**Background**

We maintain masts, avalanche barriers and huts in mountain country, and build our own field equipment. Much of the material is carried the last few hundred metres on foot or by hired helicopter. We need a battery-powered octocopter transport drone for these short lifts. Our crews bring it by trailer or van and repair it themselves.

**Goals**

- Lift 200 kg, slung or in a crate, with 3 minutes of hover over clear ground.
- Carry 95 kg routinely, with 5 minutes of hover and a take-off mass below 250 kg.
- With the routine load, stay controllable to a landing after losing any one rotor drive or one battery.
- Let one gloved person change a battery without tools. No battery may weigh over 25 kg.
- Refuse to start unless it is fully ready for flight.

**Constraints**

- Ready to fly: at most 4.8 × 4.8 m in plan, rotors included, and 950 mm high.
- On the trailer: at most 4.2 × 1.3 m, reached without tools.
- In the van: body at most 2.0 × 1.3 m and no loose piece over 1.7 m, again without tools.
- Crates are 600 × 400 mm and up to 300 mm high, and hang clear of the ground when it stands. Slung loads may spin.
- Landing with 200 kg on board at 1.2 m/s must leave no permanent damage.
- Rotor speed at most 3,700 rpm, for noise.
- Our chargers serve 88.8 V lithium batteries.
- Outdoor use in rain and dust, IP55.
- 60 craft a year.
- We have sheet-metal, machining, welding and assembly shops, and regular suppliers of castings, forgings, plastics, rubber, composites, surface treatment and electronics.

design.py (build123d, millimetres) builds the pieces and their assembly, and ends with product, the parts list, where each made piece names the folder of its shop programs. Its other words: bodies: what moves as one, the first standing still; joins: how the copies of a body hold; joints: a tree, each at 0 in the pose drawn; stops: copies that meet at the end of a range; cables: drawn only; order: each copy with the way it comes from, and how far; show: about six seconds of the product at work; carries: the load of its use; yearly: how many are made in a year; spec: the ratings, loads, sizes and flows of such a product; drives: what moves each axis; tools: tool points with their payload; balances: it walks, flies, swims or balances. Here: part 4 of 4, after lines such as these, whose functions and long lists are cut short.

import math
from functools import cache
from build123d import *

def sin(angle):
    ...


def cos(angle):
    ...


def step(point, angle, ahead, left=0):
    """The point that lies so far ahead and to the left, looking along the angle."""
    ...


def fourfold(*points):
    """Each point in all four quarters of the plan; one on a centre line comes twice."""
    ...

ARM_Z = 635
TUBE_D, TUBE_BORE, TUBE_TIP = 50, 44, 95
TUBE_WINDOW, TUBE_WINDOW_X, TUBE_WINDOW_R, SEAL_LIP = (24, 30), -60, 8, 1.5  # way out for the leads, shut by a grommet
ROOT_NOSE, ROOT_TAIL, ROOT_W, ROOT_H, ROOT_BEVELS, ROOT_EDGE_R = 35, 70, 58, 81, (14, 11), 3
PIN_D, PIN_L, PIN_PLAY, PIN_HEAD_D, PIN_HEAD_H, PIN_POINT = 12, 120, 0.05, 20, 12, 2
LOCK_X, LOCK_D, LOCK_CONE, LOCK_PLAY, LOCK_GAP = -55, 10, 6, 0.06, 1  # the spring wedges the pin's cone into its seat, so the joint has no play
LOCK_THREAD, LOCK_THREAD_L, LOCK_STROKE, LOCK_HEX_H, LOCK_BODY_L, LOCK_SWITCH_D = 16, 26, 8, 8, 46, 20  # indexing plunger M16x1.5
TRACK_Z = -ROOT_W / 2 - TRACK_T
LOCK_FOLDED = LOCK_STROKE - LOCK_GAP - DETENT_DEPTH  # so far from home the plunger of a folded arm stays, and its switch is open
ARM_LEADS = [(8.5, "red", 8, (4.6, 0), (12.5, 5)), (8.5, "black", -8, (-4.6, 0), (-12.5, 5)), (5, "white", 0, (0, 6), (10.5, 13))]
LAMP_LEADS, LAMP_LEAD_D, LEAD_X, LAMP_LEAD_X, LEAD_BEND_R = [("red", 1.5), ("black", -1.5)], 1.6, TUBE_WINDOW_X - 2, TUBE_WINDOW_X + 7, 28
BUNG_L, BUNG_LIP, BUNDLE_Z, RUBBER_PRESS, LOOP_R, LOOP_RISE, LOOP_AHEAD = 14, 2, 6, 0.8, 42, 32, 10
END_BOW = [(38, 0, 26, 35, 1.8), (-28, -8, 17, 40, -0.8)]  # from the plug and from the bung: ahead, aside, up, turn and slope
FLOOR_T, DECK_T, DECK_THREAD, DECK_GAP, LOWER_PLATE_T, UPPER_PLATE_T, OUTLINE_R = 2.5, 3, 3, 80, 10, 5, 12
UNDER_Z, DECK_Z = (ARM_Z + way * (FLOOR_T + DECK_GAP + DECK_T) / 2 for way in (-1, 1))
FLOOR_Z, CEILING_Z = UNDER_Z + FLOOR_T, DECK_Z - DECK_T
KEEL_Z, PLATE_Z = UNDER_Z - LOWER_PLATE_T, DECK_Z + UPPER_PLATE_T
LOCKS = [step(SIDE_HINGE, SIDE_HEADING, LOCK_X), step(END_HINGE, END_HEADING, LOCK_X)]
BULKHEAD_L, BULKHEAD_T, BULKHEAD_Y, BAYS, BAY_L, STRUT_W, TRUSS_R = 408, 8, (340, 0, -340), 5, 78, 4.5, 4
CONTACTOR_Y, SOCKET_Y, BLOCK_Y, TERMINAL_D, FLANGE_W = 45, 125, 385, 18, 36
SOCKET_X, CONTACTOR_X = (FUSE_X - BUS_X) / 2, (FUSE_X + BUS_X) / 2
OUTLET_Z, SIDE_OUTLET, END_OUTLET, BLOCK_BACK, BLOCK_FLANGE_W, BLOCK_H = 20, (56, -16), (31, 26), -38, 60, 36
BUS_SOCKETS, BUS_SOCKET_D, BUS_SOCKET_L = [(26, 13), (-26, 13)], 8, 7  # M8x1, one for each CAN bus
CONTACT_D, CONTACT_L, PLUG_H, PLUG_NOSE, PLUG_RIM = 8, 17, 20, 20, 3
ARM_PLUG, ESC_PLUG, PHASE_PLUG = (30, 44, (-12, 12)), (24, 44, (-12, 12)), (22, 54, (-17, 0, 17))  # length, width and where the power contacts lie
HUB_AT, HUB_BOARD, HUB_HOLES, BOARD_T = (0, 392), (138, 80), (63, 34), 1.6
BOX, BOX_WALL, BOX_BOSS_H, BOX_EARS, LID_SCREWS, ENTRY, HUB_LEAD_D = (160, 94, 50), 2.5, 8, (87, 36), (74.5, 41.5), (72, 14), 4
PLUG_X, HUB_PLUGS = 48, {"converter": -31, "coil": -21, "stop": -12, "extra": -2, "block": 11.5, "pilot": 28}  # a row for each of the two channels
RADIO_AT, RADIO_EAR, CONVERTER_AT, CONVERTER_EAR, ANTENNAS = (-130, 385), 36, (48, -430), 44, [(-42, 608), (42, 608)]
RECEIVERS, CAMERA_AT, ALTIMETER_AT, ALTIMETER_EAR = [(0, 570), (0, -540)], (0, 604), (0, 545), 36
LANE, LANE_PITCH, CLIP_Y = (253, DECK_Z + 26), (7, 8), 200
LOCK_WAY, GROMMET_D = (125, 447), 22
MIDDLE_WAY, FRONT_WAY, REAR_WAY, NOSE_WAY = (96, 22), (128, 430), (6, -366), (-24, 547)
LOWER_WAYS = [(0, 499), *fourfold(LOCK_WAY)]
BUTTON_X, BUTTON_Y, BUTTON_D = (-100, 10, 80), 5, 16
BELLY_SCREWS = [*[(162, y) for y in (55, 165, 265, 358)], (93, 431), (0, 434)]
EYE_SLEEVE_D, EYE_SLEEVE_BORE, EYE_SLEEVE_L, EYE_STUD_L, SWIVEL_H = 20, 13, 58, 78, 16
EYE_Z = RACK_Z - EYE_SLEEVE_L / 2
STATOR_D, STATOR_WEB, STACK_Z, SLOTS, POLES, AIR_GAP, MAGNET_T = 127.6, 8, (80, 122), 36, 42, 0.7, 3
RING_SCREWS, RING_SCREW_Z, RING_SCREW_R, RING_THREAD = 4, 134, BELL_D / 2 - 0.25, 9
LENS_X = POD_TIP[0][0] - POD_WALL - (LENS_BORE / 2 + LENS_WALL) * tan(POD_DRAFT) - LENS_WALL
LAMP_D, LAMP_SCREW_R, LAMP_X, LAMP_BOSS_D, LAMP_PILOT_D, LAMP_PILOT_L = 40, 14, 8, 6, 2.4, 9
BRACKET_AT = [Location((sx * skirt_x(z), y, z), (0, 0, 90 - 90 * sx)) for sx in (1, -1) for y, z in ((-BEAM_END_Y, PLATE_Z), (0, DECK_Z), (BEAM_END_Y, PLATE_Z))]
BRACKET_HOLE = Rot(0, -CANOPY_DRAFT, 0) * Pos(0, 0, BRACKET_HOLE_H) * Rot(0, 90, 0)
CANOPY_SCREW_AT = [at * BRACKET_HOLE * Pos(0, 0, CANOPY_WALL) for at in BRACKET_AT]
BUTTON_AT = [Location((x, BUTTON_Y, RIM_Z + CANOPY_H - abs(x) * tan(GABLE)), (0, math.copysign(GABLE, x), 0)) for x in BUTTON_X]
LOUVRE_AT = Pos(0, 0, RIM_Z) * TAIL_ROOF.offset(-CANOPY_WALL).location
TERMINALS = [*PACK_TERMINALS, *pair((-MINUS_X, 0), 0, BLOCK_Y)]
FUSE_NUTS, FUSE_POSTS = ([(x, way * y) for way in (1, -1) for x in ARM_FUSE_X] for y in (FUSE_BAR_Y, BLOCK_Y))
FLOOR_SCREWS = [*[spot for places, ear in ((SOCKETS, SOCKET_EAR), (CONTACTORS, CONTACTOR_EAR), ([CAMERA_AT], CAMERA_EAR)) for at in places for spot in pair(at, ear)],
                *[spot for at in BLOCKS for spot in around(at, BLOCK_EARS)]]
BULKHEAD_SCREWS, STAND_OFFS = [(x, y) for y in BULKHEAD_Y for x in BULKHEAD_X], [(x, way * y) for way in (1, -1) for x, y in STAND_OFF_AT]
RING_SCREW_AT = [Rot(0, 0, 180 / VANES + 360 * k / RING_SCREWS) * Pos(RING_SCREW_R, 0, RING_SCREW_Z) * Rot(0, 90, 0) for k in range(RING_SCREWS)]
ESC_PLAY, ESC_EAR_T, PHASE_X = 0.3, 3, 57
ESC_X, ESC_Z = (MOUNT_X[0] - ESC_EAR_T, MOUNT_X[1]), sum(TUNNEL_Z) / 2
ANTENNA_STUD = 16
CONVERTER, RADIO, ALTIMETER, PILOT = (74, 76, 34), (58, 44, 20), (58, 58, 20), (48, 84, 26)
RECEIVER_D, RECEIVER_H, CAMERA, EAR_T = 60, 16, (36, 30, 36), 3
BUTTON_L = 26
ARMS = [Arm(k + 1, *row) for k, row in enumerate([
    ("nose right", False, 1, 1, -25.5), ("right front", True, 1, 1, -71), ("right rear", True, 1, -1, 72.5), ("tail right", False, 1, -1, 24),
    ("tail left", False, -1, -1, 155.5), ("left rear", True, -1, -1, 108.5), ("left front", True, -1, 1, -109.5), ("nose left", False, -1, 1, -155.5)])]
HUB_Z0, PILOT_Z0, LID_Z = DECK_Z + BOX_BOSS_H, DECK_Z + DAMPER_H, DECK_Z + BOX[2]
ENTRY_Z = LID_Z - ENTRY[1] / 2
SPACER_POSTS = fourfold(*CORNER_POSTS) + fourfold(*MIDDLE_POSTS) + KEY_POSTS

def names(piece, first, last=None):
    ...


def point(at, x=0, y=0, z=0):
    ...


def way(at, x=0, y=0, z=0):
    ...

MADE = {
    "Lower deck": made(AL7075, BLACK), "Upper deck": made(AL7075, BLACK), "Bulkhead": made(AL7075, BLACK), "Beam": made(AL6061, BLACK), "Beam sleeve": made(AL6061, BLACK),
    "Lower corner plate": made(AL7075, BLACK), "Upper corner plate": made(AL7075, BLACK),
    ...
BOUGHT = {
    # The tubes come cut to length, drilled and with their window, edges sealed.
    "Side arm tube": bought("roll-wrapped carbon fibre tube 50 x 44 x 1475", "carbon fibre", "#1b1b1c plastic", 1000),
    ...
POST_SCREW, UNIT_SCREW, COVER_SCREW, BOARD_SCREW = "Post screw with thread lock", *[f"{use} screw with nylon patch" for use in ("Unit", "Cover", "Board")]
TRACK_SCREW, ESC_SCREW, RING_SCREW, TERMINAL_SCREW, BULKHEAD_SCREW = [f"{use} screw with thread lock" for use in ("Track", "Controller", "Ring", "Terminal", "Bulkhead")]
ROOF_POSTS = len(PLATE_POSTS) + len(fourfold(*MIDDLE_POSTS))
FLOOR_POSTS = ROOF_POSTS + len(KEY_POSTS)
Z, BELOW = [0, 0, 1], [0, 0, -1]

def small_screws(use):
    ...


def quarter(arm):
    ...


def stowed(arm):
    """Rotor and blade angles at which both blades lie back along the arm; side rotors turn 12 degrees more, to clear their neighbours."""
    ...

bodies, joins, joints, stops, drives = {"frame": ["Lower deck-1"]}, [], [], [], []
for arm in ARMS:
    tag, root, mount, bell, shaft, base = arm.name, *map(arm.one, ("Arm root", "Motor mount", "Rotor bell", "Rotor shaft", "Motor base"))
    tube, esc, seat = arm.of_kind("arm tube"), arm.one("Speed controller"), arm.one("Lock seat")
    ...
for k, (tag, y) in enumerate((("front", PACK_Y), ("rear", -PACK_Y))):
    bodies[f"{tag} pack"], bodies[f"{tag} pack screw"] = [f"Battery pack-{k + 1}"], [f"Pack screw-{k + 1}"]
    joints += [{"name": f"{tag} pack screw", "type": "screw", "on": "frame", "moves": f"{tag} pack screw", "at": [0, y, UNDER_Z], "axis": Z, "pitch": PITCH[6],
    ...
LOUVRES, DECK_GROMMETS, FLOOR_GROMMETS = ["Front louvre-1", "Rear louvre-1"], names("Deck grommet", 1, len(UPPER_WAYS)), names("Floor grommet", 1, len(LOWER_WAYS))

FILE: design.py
joins += [*[[louvre, "Canopy-1", "glue"] for louvre in LOUVRES], *[[f"Eye sleeve-{k}", f"Rack bar-{k}", "weld"] for k in range(1, 4)], *[[f"Packing piece-{k}", f"Rack bar-{k + 1}", "weld"] for k in (1, 2)], *[[f"Clinch nut-{k}", f"Canopy bracket-{k}", "press"] for k in range(1, 7)],
          *[[f"Rack pin-{k}", f"Rack hanger-{k}", "snap"] for k in range(1, 5)], *[[clip, "Upper deck-1", "glue"] for clip in names("Cable clip", 1, 4)],
          *[[grommet, "Upper deck-1", "press"] for grommet in DECK_GROMMETS], *[[grommet, "Lower deck-1", "press"] for grommet in FLOOR_GROMMETS],
          *[[nut, "Plus busbar-1", "press"] for nut in names("Fuse nut", 1, len(FUSE_NUTS))]]
bodies["cargo eye"] = ["Cargo eye-1"]
joints.append({"name": "cargo swivel", "type": "hinge", "on": "frame", "moves": "cargo eye", "at": [0, 0, EYE_Z - SWIVEL_H], "axis": Z, "holds_by": "load"})


def put(copies, source=Z, travel=60):
    return {"put": [copies] if isinstance(copies, str) else list(copies), "from": source, "travel": travel}


def lowered(copy, source, travel):
    """Comes down from above, and then goes in along the source's line."""
    return {"put": [copy], "path": [[round(travel * v, 2) for v in source], [0, 0, 200]]}


def plugged(arm):
    """An arm's plug comes in between the decks, above the camera, and is lowered to its socket."""
    ahead = way(arm.plug, x=1)
    return {"put": [arm.one("Arm plug")], "path": [[(PLUG_NOSE + 2) * v for v in ahead], [0, 0, 30], [300 * v for v in ahead]]}


def group(name, first, *steps):
    return {"group": name, "steps": [{"put": [first]}, *steps]}


# Each lead is drawn through its tube, bung or grommet with bare crimp contacts, which then click into their plug; the steps name pieces only
UNIT_SCREWS, BULKHEAD_SET = names(UNIT_SCREW, 1, len(FLOOR_SCREWS + 2 * STAND_OFFS)), names(BULKHEAD_SCREW, 1, 2 * len(BULKHEAD_SCREWS))
order = [{"put": ["Lower deck-1"]}, put(FLOOR_GROMMETS + names("Pack seat", 1, 2)), put(names("Pack nut", 1, 2), BELOW, 10)]
for k in range(1, 5):
    pivots = [arm.number for arm in ARMS if quarter(arm) == k]
    order += [group(f"lower corner {k}", f"Lower corner plate-{k}", put([f"Keeper bush-{n}" for n in pivots], Z, 30)), put(f"@lower corner {k}", BELOW, 30),
              group(f"upper corner {k}", f"Upper corner plate-{k}", put([f"Pivot bush-{n}" for n in pivots], BELOW, 20))]
order += [put(names("Stop post", 1, 8) + names("Spacer post", 1, len(SPACER_POSTS))), put(names(POST_SCREW, 1, FLOOR_POSTS), BELOW, 40),
          put([*names("Pack socket", 1, 2), *names("Contactor", 1, 2), *names("Outlet block", 1, 2), "Camera-1"], Z, 100), put(UNIT_SCREWS[:len(FLOOR_SCREWS)], BELOW, 40),
          put(names("Bus terminator", 1, 2), Z, 15), put(names("Busbar stand-off", 1, len(STAND_OFFS)), BELOW, 20), put(UNIT_SCREWS[len(FLOOR_SCREWS):-len(STAND_OFFS)], Z, 20),
          put(names("Beam", 1, 2), Z, 100), put(names("Beam sleeve", 1, 14), Z, 100), put(names("Bulkhead", 1, len(BULKHEAD_Y)), Z, 100), put(BULKHEAD_SET[:len(BULKHEAD_SCREWS)], BELOW, 20),
          put(names("Antenna", 1, 2), BELOW, 30), put(names("Lock nut", 27, 28), Z, 30),
          group("upper deck", "Upper deck-1", put(DECK_GROMMETS + names("Cable clip", 1, 4)), put(names("Spacer post", len(SPACER_POSTS) + 1, len(SPACER_POSTS) + 2)),
                put(names(POST_SCREW, FLOOR_POSTS + ROOF_POSTS + 1, FLOOR_POSTS + ROOF_POSTS + 2), BELOW, 30)),
          put("@upper deck"), *[put(f"@upper corner {k}", Z, 30) for k in range(1, 5)], put(names(POST_SCREW, FLOOR_POSTS + 1, FLOOR_POSTS + ROOF_POSTS), Z, 40),
          put(BULKHEAD_SET[len(BULKHEAD_SCREWS):], Z, 20)]
for k, at in enumerate(BRACKET_AT):
    order += [group(f"bracket {k + 1}", f"Canopy bracket-{k + 1}", put(f"Clinch nut-{k + 1}", way(at * BRACKET_HOLE, z=-1), 5)), put(f"@bracket {k + 1}")]
order += [put(names("Corner bolt with thread lock", 1, 8) + names("Beam bolt", 1, 6), Z, 130), put(names("Lock nut", 17, 26) + names("Rack hanger", 1, 4), BELOW, 30),
          put(names("Pack guide", 1, 8), Z, 150), put(small_screws("guides"), Z, 150),
          group("plus busbar", "Plus busbar-1", put(names("Fuse nut", 1, len(FUSE_NUTS)), Z, 10)), put("@plus busbar", BELOW, 30), put(UNIT_SCREWS[-len(STAND_OFFS):], BELOW, 20),
          put(["Minus busbar-1", *names("Main fuse", 1, 2), *names("Arm fuse", 1, 8)], BELOW, 30), put(names(TERMINAL_SCREW, 1, len(TERMINALS + FUSE_NUTS + FUSE_POSTS)), BELOW, 30),
          put("Belly gasket-1", BELOW), put("Belly cover-1", BELOW), put(names("Belly screw with nylon patch", 1, len(fourfold(*BELLY_SCREWS))), BELOW),
          put("Altimeter-1", BELOW), put(small_screws("altimeter"), BELOW, 30)]
for k, inward in enumerate(([-1, 0, 0], [1, 0, 0])):
    order += [group(f"skid {k + 1}", f"Skid-{k + 1}", put(names("Skid pad", 2 * k + 1, 2 * k + 2), BELOW, 20), put([f"Leg clamp-{4 * k + n}" for n in (2, 4)], inward, 100),
                    put([f"Leg clamp-{4 * k + n}" for n in (1, 3)], inward, 40), put(names("Skid plug", 2 * k + 1, 2 * k + 2), inward, 20)), put(f"@skid {k + 1}", BELOW)]
order += [put(names("Leg screw with thread lock", 1, 16), BELOW),
          put(["Hub box-1", *names("Damper", 1, 4), *names("Converter", 1, 2), *names("Satellite receiver", 1, 2), "Radio-1"], Z, 100), put(small_screws("deck"), Z, 100),
          put(["Hub board-1", "Flight controller-1"], Z, 100), put(small_screws("boards"), Z, 100), put(names("Cable entry", 1, 2), Z, 20), put("Hub lid-1", Z, 20), put(small_screws("lid"), Z, 20),
          group("canopy", "Canopy-1", *[put(louvre, way(LOUVRE_AT, z=-1), 30) for louvre in LOUVRES],
                *[step for k, (button, at) in enumerate(zip(("Power button-1", "Safety button-1", "Stop button-1"), BUTTON_AT))
                  for step in (put(button, way(at, z=1), 40), put(f"Button nut-{k + 1}", way(at, z=-1), 40))]),
          put("@canopy", Z, 150), *[put(f"{COVER_SCREW}-{33 + k}", way(at, z=1), 20) for k, at in enumerate(CANOPY_SCREW_AT)]]
# Each arm slides into the finished body as it does in the field. A jig sets the tube's cant while it is bonded.
for arm in ARMS:
    tag = arm.name
    out, back, left, right, up, down = (way(arm.drive, **{axis: sense}) for axis in "xyz" for sense in (1, -1))
    outer, inner, plates, washers = arm.own("Bearing outer ring", 2), arm.own("Bearing inner ring", 2), arm.own("Hub plate", 2), arm.own("Friction washer", 4)
    order += [group(f"{tag} arm", arm.one("Arm root"), put(arm.one("Lock seat"), BELOW, 15), put(arm.of_kind("arm tube"), out, 110), put(arm.one("Pivot liner"), Z, 90),
                    put(arm.of_kind("latch track"), BELOW, 25), put(arm.own(TRACK_SCREW, 2), BELOW, 20), put(arm.one("Window grommet"), up, 15), put(arm.one("Lead bung"), back, 20)),
              put(f"@{tag} arm", out, 240), put(arm.one("Pivot pin"), BELOW, PIN_L + 5), put(arm.one("Pivot cotter"), out, 50), plugged(arm),
              {"group": f"{tag} plunger", "steps": [{"put": [arm.one("Arm lock body"), arm.one("Arm lock pin")]}, put(arm.one("Arm lock nut"), Z, 40)]}, put(f"@{tag} plunger", BELOW, 40),
              put(arm.one("Motor mount"), out, 160), put(arm.one("Spring pin"), left, 65), put(arm.own("Clamp screw with thread lock", 2), right, 30),
              group(f"{tag} lamp", arm.one("Lamp lens"), put(arm.one("Lamp board"), back, 25), put(arm.own("Lamp screw", 2), back, 30)),
              put(arm.one("Lens cushion"), out, 10), put(f"@{tag} lamp", out, 20),
              group(f"{tag} spindle", arm.one("Motor base"), put([outer[0], inner[0]], down, 30), put(arm.one("Circlip"), down, 15), put(arm.one("Rotor shaft"), down, 105),
                    put(arm.one("Bearing spacer"), up, 85), put(arm.one("Wave washer"), up, 55), put([outer[1], inner[1]], up, 55), put(arm.one("Shaft key"), way(arm.rotor, x=1), 10)),
              put(f"@{tag} spindle", up, 20), put(arm.one("Motor stator"), up, 100), put(arm.own("Motor screw with thread lock", 4), up, 115),
              group(f"{tag} bell", arm.one("Rotor bell"), put(arm.one("Motor rotor"), down, 20),
                    *[put(screw, way(arm.rotor * at, z=1), 15) for screw, at in zip(arm.own(RING_SCREW, RING_SCREWS), RING_SCREW_AT)]),
              put(f"@{tag} bell", up, 95), put(arm.one("Shaft cap"), up, 20), put(arm.one("Shaft screw with thread lock"), up, 30),
              lowered(arm.one("Speed controller"), back, 135), *[lowered(screw, back, 50) for screw in arm.own(ESC_SCREW, 2)],
              put(arm.one("Phase plug"), out, PLUG_NOSE + 2), lowered(arm.one("Controller plug"), back, 50),
              put(arm.one("Pod left"), left, 80), put(arm.own(COVER_SCREW, 4)[:2], left, 70), put(arm.one("Pod right"), right, 80), put(arm.own(COVER_SCREW, 4)[2:], right, 70),
              group(f"{tag} propeller", plates[0], put(washers[:2], up, 20), put(arm.blade_names, up, 20), put(washers[2:], up, 20), put(plates[1], up, 20),
                    put(arm.own("Blade bolt", 2), up, 45), put(arm.own("Nut washer", 2), down, 20), put(arm.own("Lock nut", 2), down, 20)),
              put(f"@{tag} propeller", up, 40), put(arm.own("Hub screw with thread lock", 4), up, 45)]
order += [group("rack", "Rack rail-1", put(names("Rack bar", 1, 3), [-1, 0, 0], 20), put("Rack rail-2", [-1, 0, 0], 20), put(names("Eye sleeve", 1, 3), Z, 80),
                put(names("Packing piece", 1, 2), BELOW, 30), put(["Cargo swivel-1", "Cargo eye-1"], BELOW, 90), put("Eye washer-1", Z, 25), put("Eye lock nut-1", Z, 25)),
          put("@rack", BELOW, 80), put(names("Rack pin", 1, 2), [1, 0, 0], 45), put(names("Rack pin", 3, 4), [-1, 0, 0], 45),
          put(names("Battery pack", 1, 2), Z, 280), put(names("Pack screw", 1, 2), Z, 280)]

# Rails:
#   88.8 V (100.8 full), 760 A hovering with 200 kg, 1,600 A for seconds: each pack > touch-proof socket > 630 A fuse > its contactor > plus busbar;
#     the sockets' minus posts lie on the minus busbar.
#   88.8 V, 95 A an arm, 200 A peak: plus busbar > 175 A arm fuse > outlet block > keyed plug > 16 mm2 lead > speed controller, and back to the minus busbar;
#     controller > phase plug > three 10 mm2 leads > stator, 130 A hovering and 230 A peak.
#   88.8 V, 1 A: fused tap ahead of each contactor > its converter > minus tap of the rear outlet block.
#   12 V, 2 A: both converters > hub board J1, J2, joined by diodes; then a fuse each for the radio (J12), the two 5 V regulators and the two coil circuits.
#   5 V, 1.4 A: either regulator (J7, J8) > flight controller > receivers, camera, altimeter. 5 V, 0.1 A: each speed controller > its lamp board.
# Each contactor has a channel of its own: fuse > one pole of the stop button (J5, J6) > self-holding switch > coil (J3, J4). The flight controller only sets and resets it,
# so a reset or a lost lead leaves it shut. It sets a channel once that pack's monitor answers, and the second only if the packs are within 1 V.
# The stop button, or the pilot's remote stop straight from the radio (J12), drops both contactors and so cuts all eight drives.
# The power button (J11) shuts both converters off by closing their remote inputs. The safety button only allows arming; the pilot arms by radio from outside the rotors.
# Signals: two CAN buses at 500 kbit/s share no plug or lead in the body. Bus A runs on the right (J7, J9), bus B on the left (J8, J10), each from the hub board through the front
# outlet block to the rear one, with 120 ohm on the board and a terminator on that block; the arms and the packs' monitors are stubs of 1.8 m at most.
# Should both fail, each speed controller follows its PWM wire, which comes from the flight controller in a lead of its own to each block.
WAYS = {"+x": [1, 0, 0], "-x": [-1, 0, 0], "+y": [0, 1, 0], "-y": [0, -1, 0], "+z": Z, "-z": BELOW}
HOME = Location()


def spot(body, at, x, y, z, heading):
    return [body, point(at, x, y, z), way(at, *WAYS.get(heading, heading))]


def lead(d, colour, *stations, body="frame", at=HOME):
    return {"d": d, "finish": f"{colour} rubber", "through": [spot(body, at, *station) for station in stations]}


def lane(sx, number, y0, y1):
    """A straight run beside the packs, under the canopy."""
    x, z, heading = sx * (LANE[0] + LANE_PITCH[0] * (number % 3 - 1)), LANE[1] + LANE_PITCH[1] * (number // 3 - 1), "+y" if y1 > y0 else "-y"
    return [(x, y0, z, heading), (x, y1, z, heading)]


def entry_y(plug):
    return HUB_AT[1] + HUB_PLUGS[plug]


def from_hub(plug, sx):
    """From a plug of the hub board out through the box's right (1) or left (-1) cable entry."""
    y, outward = entry_y(plug), (sx, 0, 0)
    return [(sx * PLUG_X, y, HUB_Z0 + BOARD_T, "+z"), (sx * PLUG_X, y, ENTRY_Z - 15, "+z"), (sx * (PLUG_X + 15), y, ENTRY_Z, outward), (sx * (BOX[0] / 2 + 6), y, ENTRY_Z, outward)]


def down_lane(plug, sx, number, end):
    """From the hub board aft along a lane."""
    return [*from_hub(plug, sx), (sx * 205, entry_y(plug), ENTRY_Z, (sx, 0, 0)), *lane(sx, number, entry_y(plug) - 62, end)]


def to_contactor(sy, z, x):
    """Down through a middle way of the upper deck to a contactor's side."""
    y = sy * MIDDLE_WAY[1]
    return [(x, y, DECK_Z + 3, "-z"), (x, y, z + 22, "-z"), (CONTACTOR_X + 32, sy * CONTACTOR_Y, z, (-1, sy * 0.5, 0))]


def service_loop(arm, y, z):
    """Slack for the fold, from the arm's plug on. A side arm's leads make a full turn, which tightens from 42 to 31 in radius as the arm folds; an end arm's make a bow."""
    if not arm.side:
        ends = (("frame", arm.plug, ARM_PLUG[0]), (f"{arm.name} arm", arm.hinge, -ROOT_TAIL - BUNG_LIP))
        return [spot(body, at, *step((x + ahead, -arm.hand * aside), -arm.hand * turn, 0, y), up + z, (cos(turn), -arm.hand * sin(turn), slope))
                for (body, at, x), (ahead, aside, up, turn, slope) in zip(ends, END_BOW)]
    r, rise = LOOP_R - arm.hand * y, LOOP_RISE / (2 * math.pi * LOOP_R)
    return [spot("frame", arm.plug, ARM_PLUG[0] + LOOP_AHEAD + r * sin(turn), arm.hand * (LOOP_R - r * cos(turn)), LOOP_RISE * turn / 360 + z,
                 (cos(turn), arm.hand * sin(turn), rise * (turn < 360))) for turn in range(90, 361, 90)]


cables = []
for arm in ARMS:
    body, under_plug, under_window = f"{arm.name} arm", ESC_Z - PLUG_H / 2, TUBE_BORE / 2 - SEAL_LIP
    for d, colour, y, (lie_y, lie_z), beside in ARM_LEADS:
        cables.append({"d": d, "finish": f"{colour} rubber", "through": [
            spot("frame", arm.plug, ARM_PLUG[0], y, 0, "+x"), *service_loop(arm, lie_y, lie_z),
            *[spot(body, arm.hinge, x - ROOT_TAIL, lie_y, BUNDLE_Z + lie_z, "+x") for x in (-BUNG_LIP, BUNG_L)], spot(body, arm.hinge, 0, *beside, "+x"),
            spot(body, arm.drive, LEAD_X - LEAD_BEND_R, y, under_window - LEAD_BEND_R, "+x"), *[spot(body, arm.drive, LEAD_X, y, z, "+z") for z in (under_window, under_plug)]]})
    for y in (-12, 0, 12):
        cables.append(lead(5.5, "orange", (ESC_X[1] + 8, y, ESC_Z + PLUG_H / 2, "+z"), (PHASE_X, y, STACK_Z[0] - 4.5, "+z"), body=body, at=arm.drive))
    for colour, y in LAMP_LEADS:
        cables.append(lead(LAMP_LEAD_D, colour, *[(LAMP_LEAD_X, y, z, "-z") for z in (under_plug, under_window)], (LAMP_LEAD_X + 12, y, 9, "+x"), (30, y, 9, "+x"),
                           (LENS_X + LAMP_X, y, 0, "+x"), body=body, at=arm.drive))
    # The lock switch's lead, up through the lower deck to the outlet block
    (x, y), z, shift = LOCKS[not arm.side], ARM_Z + TRACK_Z - LOCK_GAP - LOCK_BODY_L + 6, 3 if arm.side else -3
    heading = math.degrees(math.atan2(LOCK_WAY[1] - y, LOCK_WAY[0] - x))
    way_x, way_y = LOCK_WAY[0] + shift, LOCK_WAY[1] - shift
    run = [(*step((x, y), heading, LOCK_SWITCH_D / 2), z, (cos(heading), sin(heading), 0)), (way_x, way_y, KEEL_Z, (0, 0, 1)), (way_x, way_y, FLOOR_Z, (0, 0, 1)),
           (way_x - 13, way_y - 5, FLOOR_Z + 11, (-1, -0.6, 0)), (SIDE_OUTLET[0], BLOCK_Y + 17 - shift, FLOOR_Z + 11, (-1, 0, 0))]
    cables.append(lead(2.5, "green", *[(arm.sx * x, arm.sy * y, z, (arm.sx * dx, arm.sy * dy, dz)) for x, y, z, (dx, dy, dz) in run]))
CONVERTER_X, CONVERTER_Y, CONVERTER_Z = CONVERTER_AT[0] + CONVERTER[0] / 2, CONVERTER_AT[1] + CONVERTER[1] / 2, DECK_Z + 16
PILOT_TOP, RECEIVER_Z, BLOCK_TOP, RADIO_TOP = PILOT_Z0 + PILOT[2], DECK_Z + DECK_GAP, FLOOR_Z + BLOCK_H, DECK_Z + RADIO[2]
(MIDDLE_X, MIDDLE_Y), (REAR_X, REAR_Y), (NOSE_X, NOSE_Y), BACK_Y = MIDDLE_WAY, REAR_WAY, NOSE_WAY, BLOCK_Y + BLOCK_BACK
FLOOR_RUN = [(14, BACK_Y, 6.8), (14, 335, 6.8), (14, 315, 3), (14, 300, 3), (88, 200, 3), (88, 70, 3), (88, 10, 6.8)]

# The right channel has the rear pack's contactor and the right converter, the left one the front pack's and the left converter.
for sx in (1, -1):
    inward, tap_x, coil_x, coax = (-sx, 0, 0), MIDDLE_X + 3 * sx, MIDDLE_X - 3 * sx, (NOSE_X - 2 + 3 * sx, NOSE_Y + 3 + 3 * sx)
    cables += [
        lead(4, "red", (sx * CONVERTER_X, -410, CONVERTER_Z, (sx, 0, 0)), (sx * 200, -368, 696, (sx, 0.3, 0)), *lane(sx, 0, -315, -80), (sx * 200, -35, 696, inward),
             (tap_x + sx * 22, -sx * MIDDLE_Y, 696, inward), *to_contactor(-sx, 612, tap_x)),
        lead(4, "black", (REAR_X + sx * 4, REAR_Y - 3, BLOCK_TOP, "+z"), (REAR_X + sx * 4, REAR_Y - 3, DECK_Z + 2, "+z"), (sx * 20, CONVERTER_Y, CONVERTER_Z + 6, "-y")),
        lead(HUB_LEAD_D, "yellow", *down_lane("converter", sx, 3, -320), (sx * 200, -388, 704, (-sx, -0.5, 0)), (sx * CONVERTER_X, -440, CONVERTER_Z, inward)),
        lead(HUB_LEAD_D, "blue", *down_lane("coil", sx, 1, 85), (sx * 200, 30, 704, inward), (coil_x + sx * 28, -sx * MIDDLE_Y + 4, 705, inward), *to_contactor(-sx, 628, coil_x)),
        lead(HUB_LEAD_D, "grey", *down_lane("stop", sx, 7, 95), (sx * 205, 42, 724, inward), (BUTTON_X[2] + sx * 45, 22, 770, (-sx, 0, 1)), (*point(BUTTON_AT[2], sx * 3, 0, -BUTTON_L), "+z")),
        lead(HUB_LEAD_D, "grey", *from_hub("pilot", sx), (sx * 106, 440, ENTRY_Z + 6, "+y"), (sx * 86, 460, 732, inward), (sx * 30, 460, 732, inward), (sx * 14, 460, PILOT_TOP, "-z")),
        lead(3, "black", (RADIO_AT[0] - 22 - sx * 3, RADIO_AT[1] + RADIO[1] / 2, 692, "+y"), (-140 - sx * 3, 462, 692, (1, 1.2, 0)), (coax[0] - 16, coax[1], 694, "+x"),
             (*coax, DECK_Z, "-z"), (*coax, 668, "-z"), (sx * 42, ANTENNAS[0][1] - 22, 648, "+y"),
             (sx * 42, ANTENNAS[0][1], UNDER_Z + ANTENNA_STUD, "-z")),
        # Its CAN bus: down to the front outlet block, and from there under the packs to the rear one
        lead(HUB_LEAD_D, "white", *from_hub("block", sx), (sx * 110, 410, ENTRY_Z - 6, (sx, 0.7, -0.5)), *[(sx * FRONT_WAY[0], FRONT_WAY[1], z, "-z") for z in (690, CEILING_Z + 1)],
             (sx * 114, 426, 662, (-sx, -0.3, 0)), (sx * 52, 405, 662, (-sx, -0.3, 0)), (sx * BUS_SOCKETS[0][0], BLOCK_Y + BUS_SOCKETS[0][1], BLOCK_TOP, "-z")),
        lead(HUB_LEAD_D, "white", *[(sx * x, y, FLOOR_Z + z, "-y") for x, y, z in (*FLOOR_RUN, *[(x, -y, z) for x, y, z in FLOOR_RUN[::-1]])])]
cables += [
    lead(3, "orange", (2, 470, PILOT_TOP, "+z"), (22, 470, 742, "+x"), (108, 462, 742, (1, -0.5, -0.3)), *[(FRONT_WAY[0], FRONT_WAY[1] + 5, z, "-z") for z in (700, CEILING_Z)],
         (114, 432, 664, (-1, -0.3, 0)), (24, 412, 662, (-1, -0.3, 0)), (0, BLOCK_Y + BUS_SOCKETS[0][1], BLOCK_TOP, "-z")),
    lead(3, "orange", (14, 497, PILOT_TOP, "+z"), (34, 497, 738, "+x"), (212, 434, 724, (2, -1, 0)), *lane(1, 5, 330, -320), (205, -378, 714, (-1, -0.2, 0)),
         (REAR_X + 26, REAR_Y + 4, 704, "-x"), (REAR_X, REAR_Y + 4, DECK_Z, "-z"), (REAR_X, REAR_Y + 4, BLOCK_TOP, "-z")),
    *[lead(3, "white", *[(x, sy * y, FLOOR_Z + z, (0, -sy, 0)) for x, y, z in ((0, BACK_Y, 6.5), (0, 335, 6.5), (0, 315, 3), (0, 290, 3), (-25, 230, 3), (-25, SOCKET_Y + FLANGE_W / 2, 3))])
      for sy in (1, -1)],
    lead(HUB_LEAD_D, "grey", *down_lane("extra", 1, 2, 60), (272, 30, 706, (0, -1, 0.8)), (255, 0, 724, (-1, -0.4, 0.2)), (205, -8, 732, (-1, 0, 0.2)), (-55, -15, 775, (-1, 0, 0.6)), (*point(BUTTON_AT[0], z=-BUTTON_L), "+z")),
    lead(3, "grey", (*point(BUTTON_AT[1], z=-BUTTON_L), "-z"), (-60, 40, 765, (-1, 0, -0.5)), (-205, 60, 730, "-x"), *lane(-1, 6, 110, 280), (-205, 400, 735, (1, 1, 0)),
         (-34, 480, 738, "+x"), (-14, 480, PILOT_TOP, "-z")),
    lead(HUB_LEAD_D, "yellow", *from_hub("extra", -1), (-100, entry_y("extra"), ENTRY_Z, "-x"), (-118, entry_y("extra"), RADIO_TOP, "-z")),
    lead(3, "grey", (-14, 495, PILOT_TOP, "+z"), (-32, 494, 732, "-x"), (-135, 425, 730, (-1, -1, 0)), (RADIO_AT[0] - 15, 400, RADIO_TOP, "-z")),
    lead(3, "grey", (12, 515, PILOT_TOP, "+z"), (14, RECEIVERS[0][1] - 18, RECEIVER_Z, "+z")),
    lead(3, "grey", (14, 480, PILOT_TOP, "+z"), (34, 480, 738, "+x"), (205, 425, 732, (2, -1, 0)), *lane(1, 8, 320, -320), (200, -420, 722, (-1, -1, 0)),
         (45, -520, 730, (-2, -1, 0)), (18, RECEIVERS[1][1] + 8, RECEIVER_Z, "+z")),
    lead(3, "grey", (-12, 530, 704, "+y"), (NOSE_X + 6, NOSE_Y - 1, 686, "-z"), (NOSE_X + 6, NOSE_Y - 1, 645, "-z"), (-6, CAMERA_AT[1] - CAMERA[1] / 2, 615, "+y")),
    lead(3, "grey", (-19, 530, 698, "+y"), (NOSE_X + 1, NOSE_Y - 4, 684, "-z"), (NOSE_X + 1, NOSE_Y - 4, 660, "-z"), (*LOWER_WAYS[0], 605, "-z"), (*LOWER_WAYS[0], UNDER_Z - 1, "-z"),
         (0, ALTIMETER_AT[1] - ALTIMETER[1] / 2, UNDER_Z - 13, "+y")),
]

SPIN = {f"{arm.name} rotor": arm.hand for arm in ARMS}
STOW = {joint: value for arm in ARMS for joint, value in stowed(arm).items()}
FOLD, UNLOCK = {f"{arm.name} fold": arm.fold for arm in ARMS}, {f"{arm.name} lock": LOCK_STROKE for arm in ARMS}
product = {
    "name": "Transport drone, a folding octocopter for freight",
    "yearly": 60,
    "pieces": {**{name: {"folder": name.lower().replace(" ", "_"), **piece} for name, piece in MADE.items()}, **BOUGHT},
    "bodies": bodies, "joins": joins, "joints": joints, "stops": stops, "drives": drives, "cables": cables, "order": order,
    "balances": True,
    # A slung load hangs on the eye; a box is strapped under the two outer bars. The rack bears twice the load.
    "tools": [{"on": "Cargo eye-1", "at": [0, 0, EYE_Z - SWIVEL_H - 44], "payload_kg": 200}],
    "carries": [{"on": ["Cargo eye-1"], "newtons": 1960}, {"on": ["Rack bar-2", "Rack bar-3"], "newtons": 1960}],
    "show": [{"move": STOW | UNLOCK, "seconds": 0.5}, {"move": FOLD, "seconds": 0.9}, {"move": dict.fromkeys(UNLOCK, LOCK_FOLDED), "seconds": 0.2}, {"move": UNLOCK, "seconds": 0.2},
             {"move": dict.fromkeys(FOLD, 0), "seconds": 0.9}, {"move": dict.fromkeys(STOW | UNLOCK, 0), "seconds": 0.5},
             {"light": True, "seconds": 0.3}, {"move": {joint: 360 * hand for joint, hand in SPIN.items()}, "seconds": 1},
             {"move": {joint: 2520 * hand for joint, hand in SPIN.items()}, "seconds": 3, "steady": True}],
    # Canopy and pods are vented and drain. All under them is sealed in itself: the units, the hub board in its box, the busbars in the belly, the lamp board under its varnish.
    "spec": {"grams": 115000, "size": [None, None, 850], "volts": 88.8, "ip": 55, "rpm": 3700, "use": "vehicle, outdoor"},
}
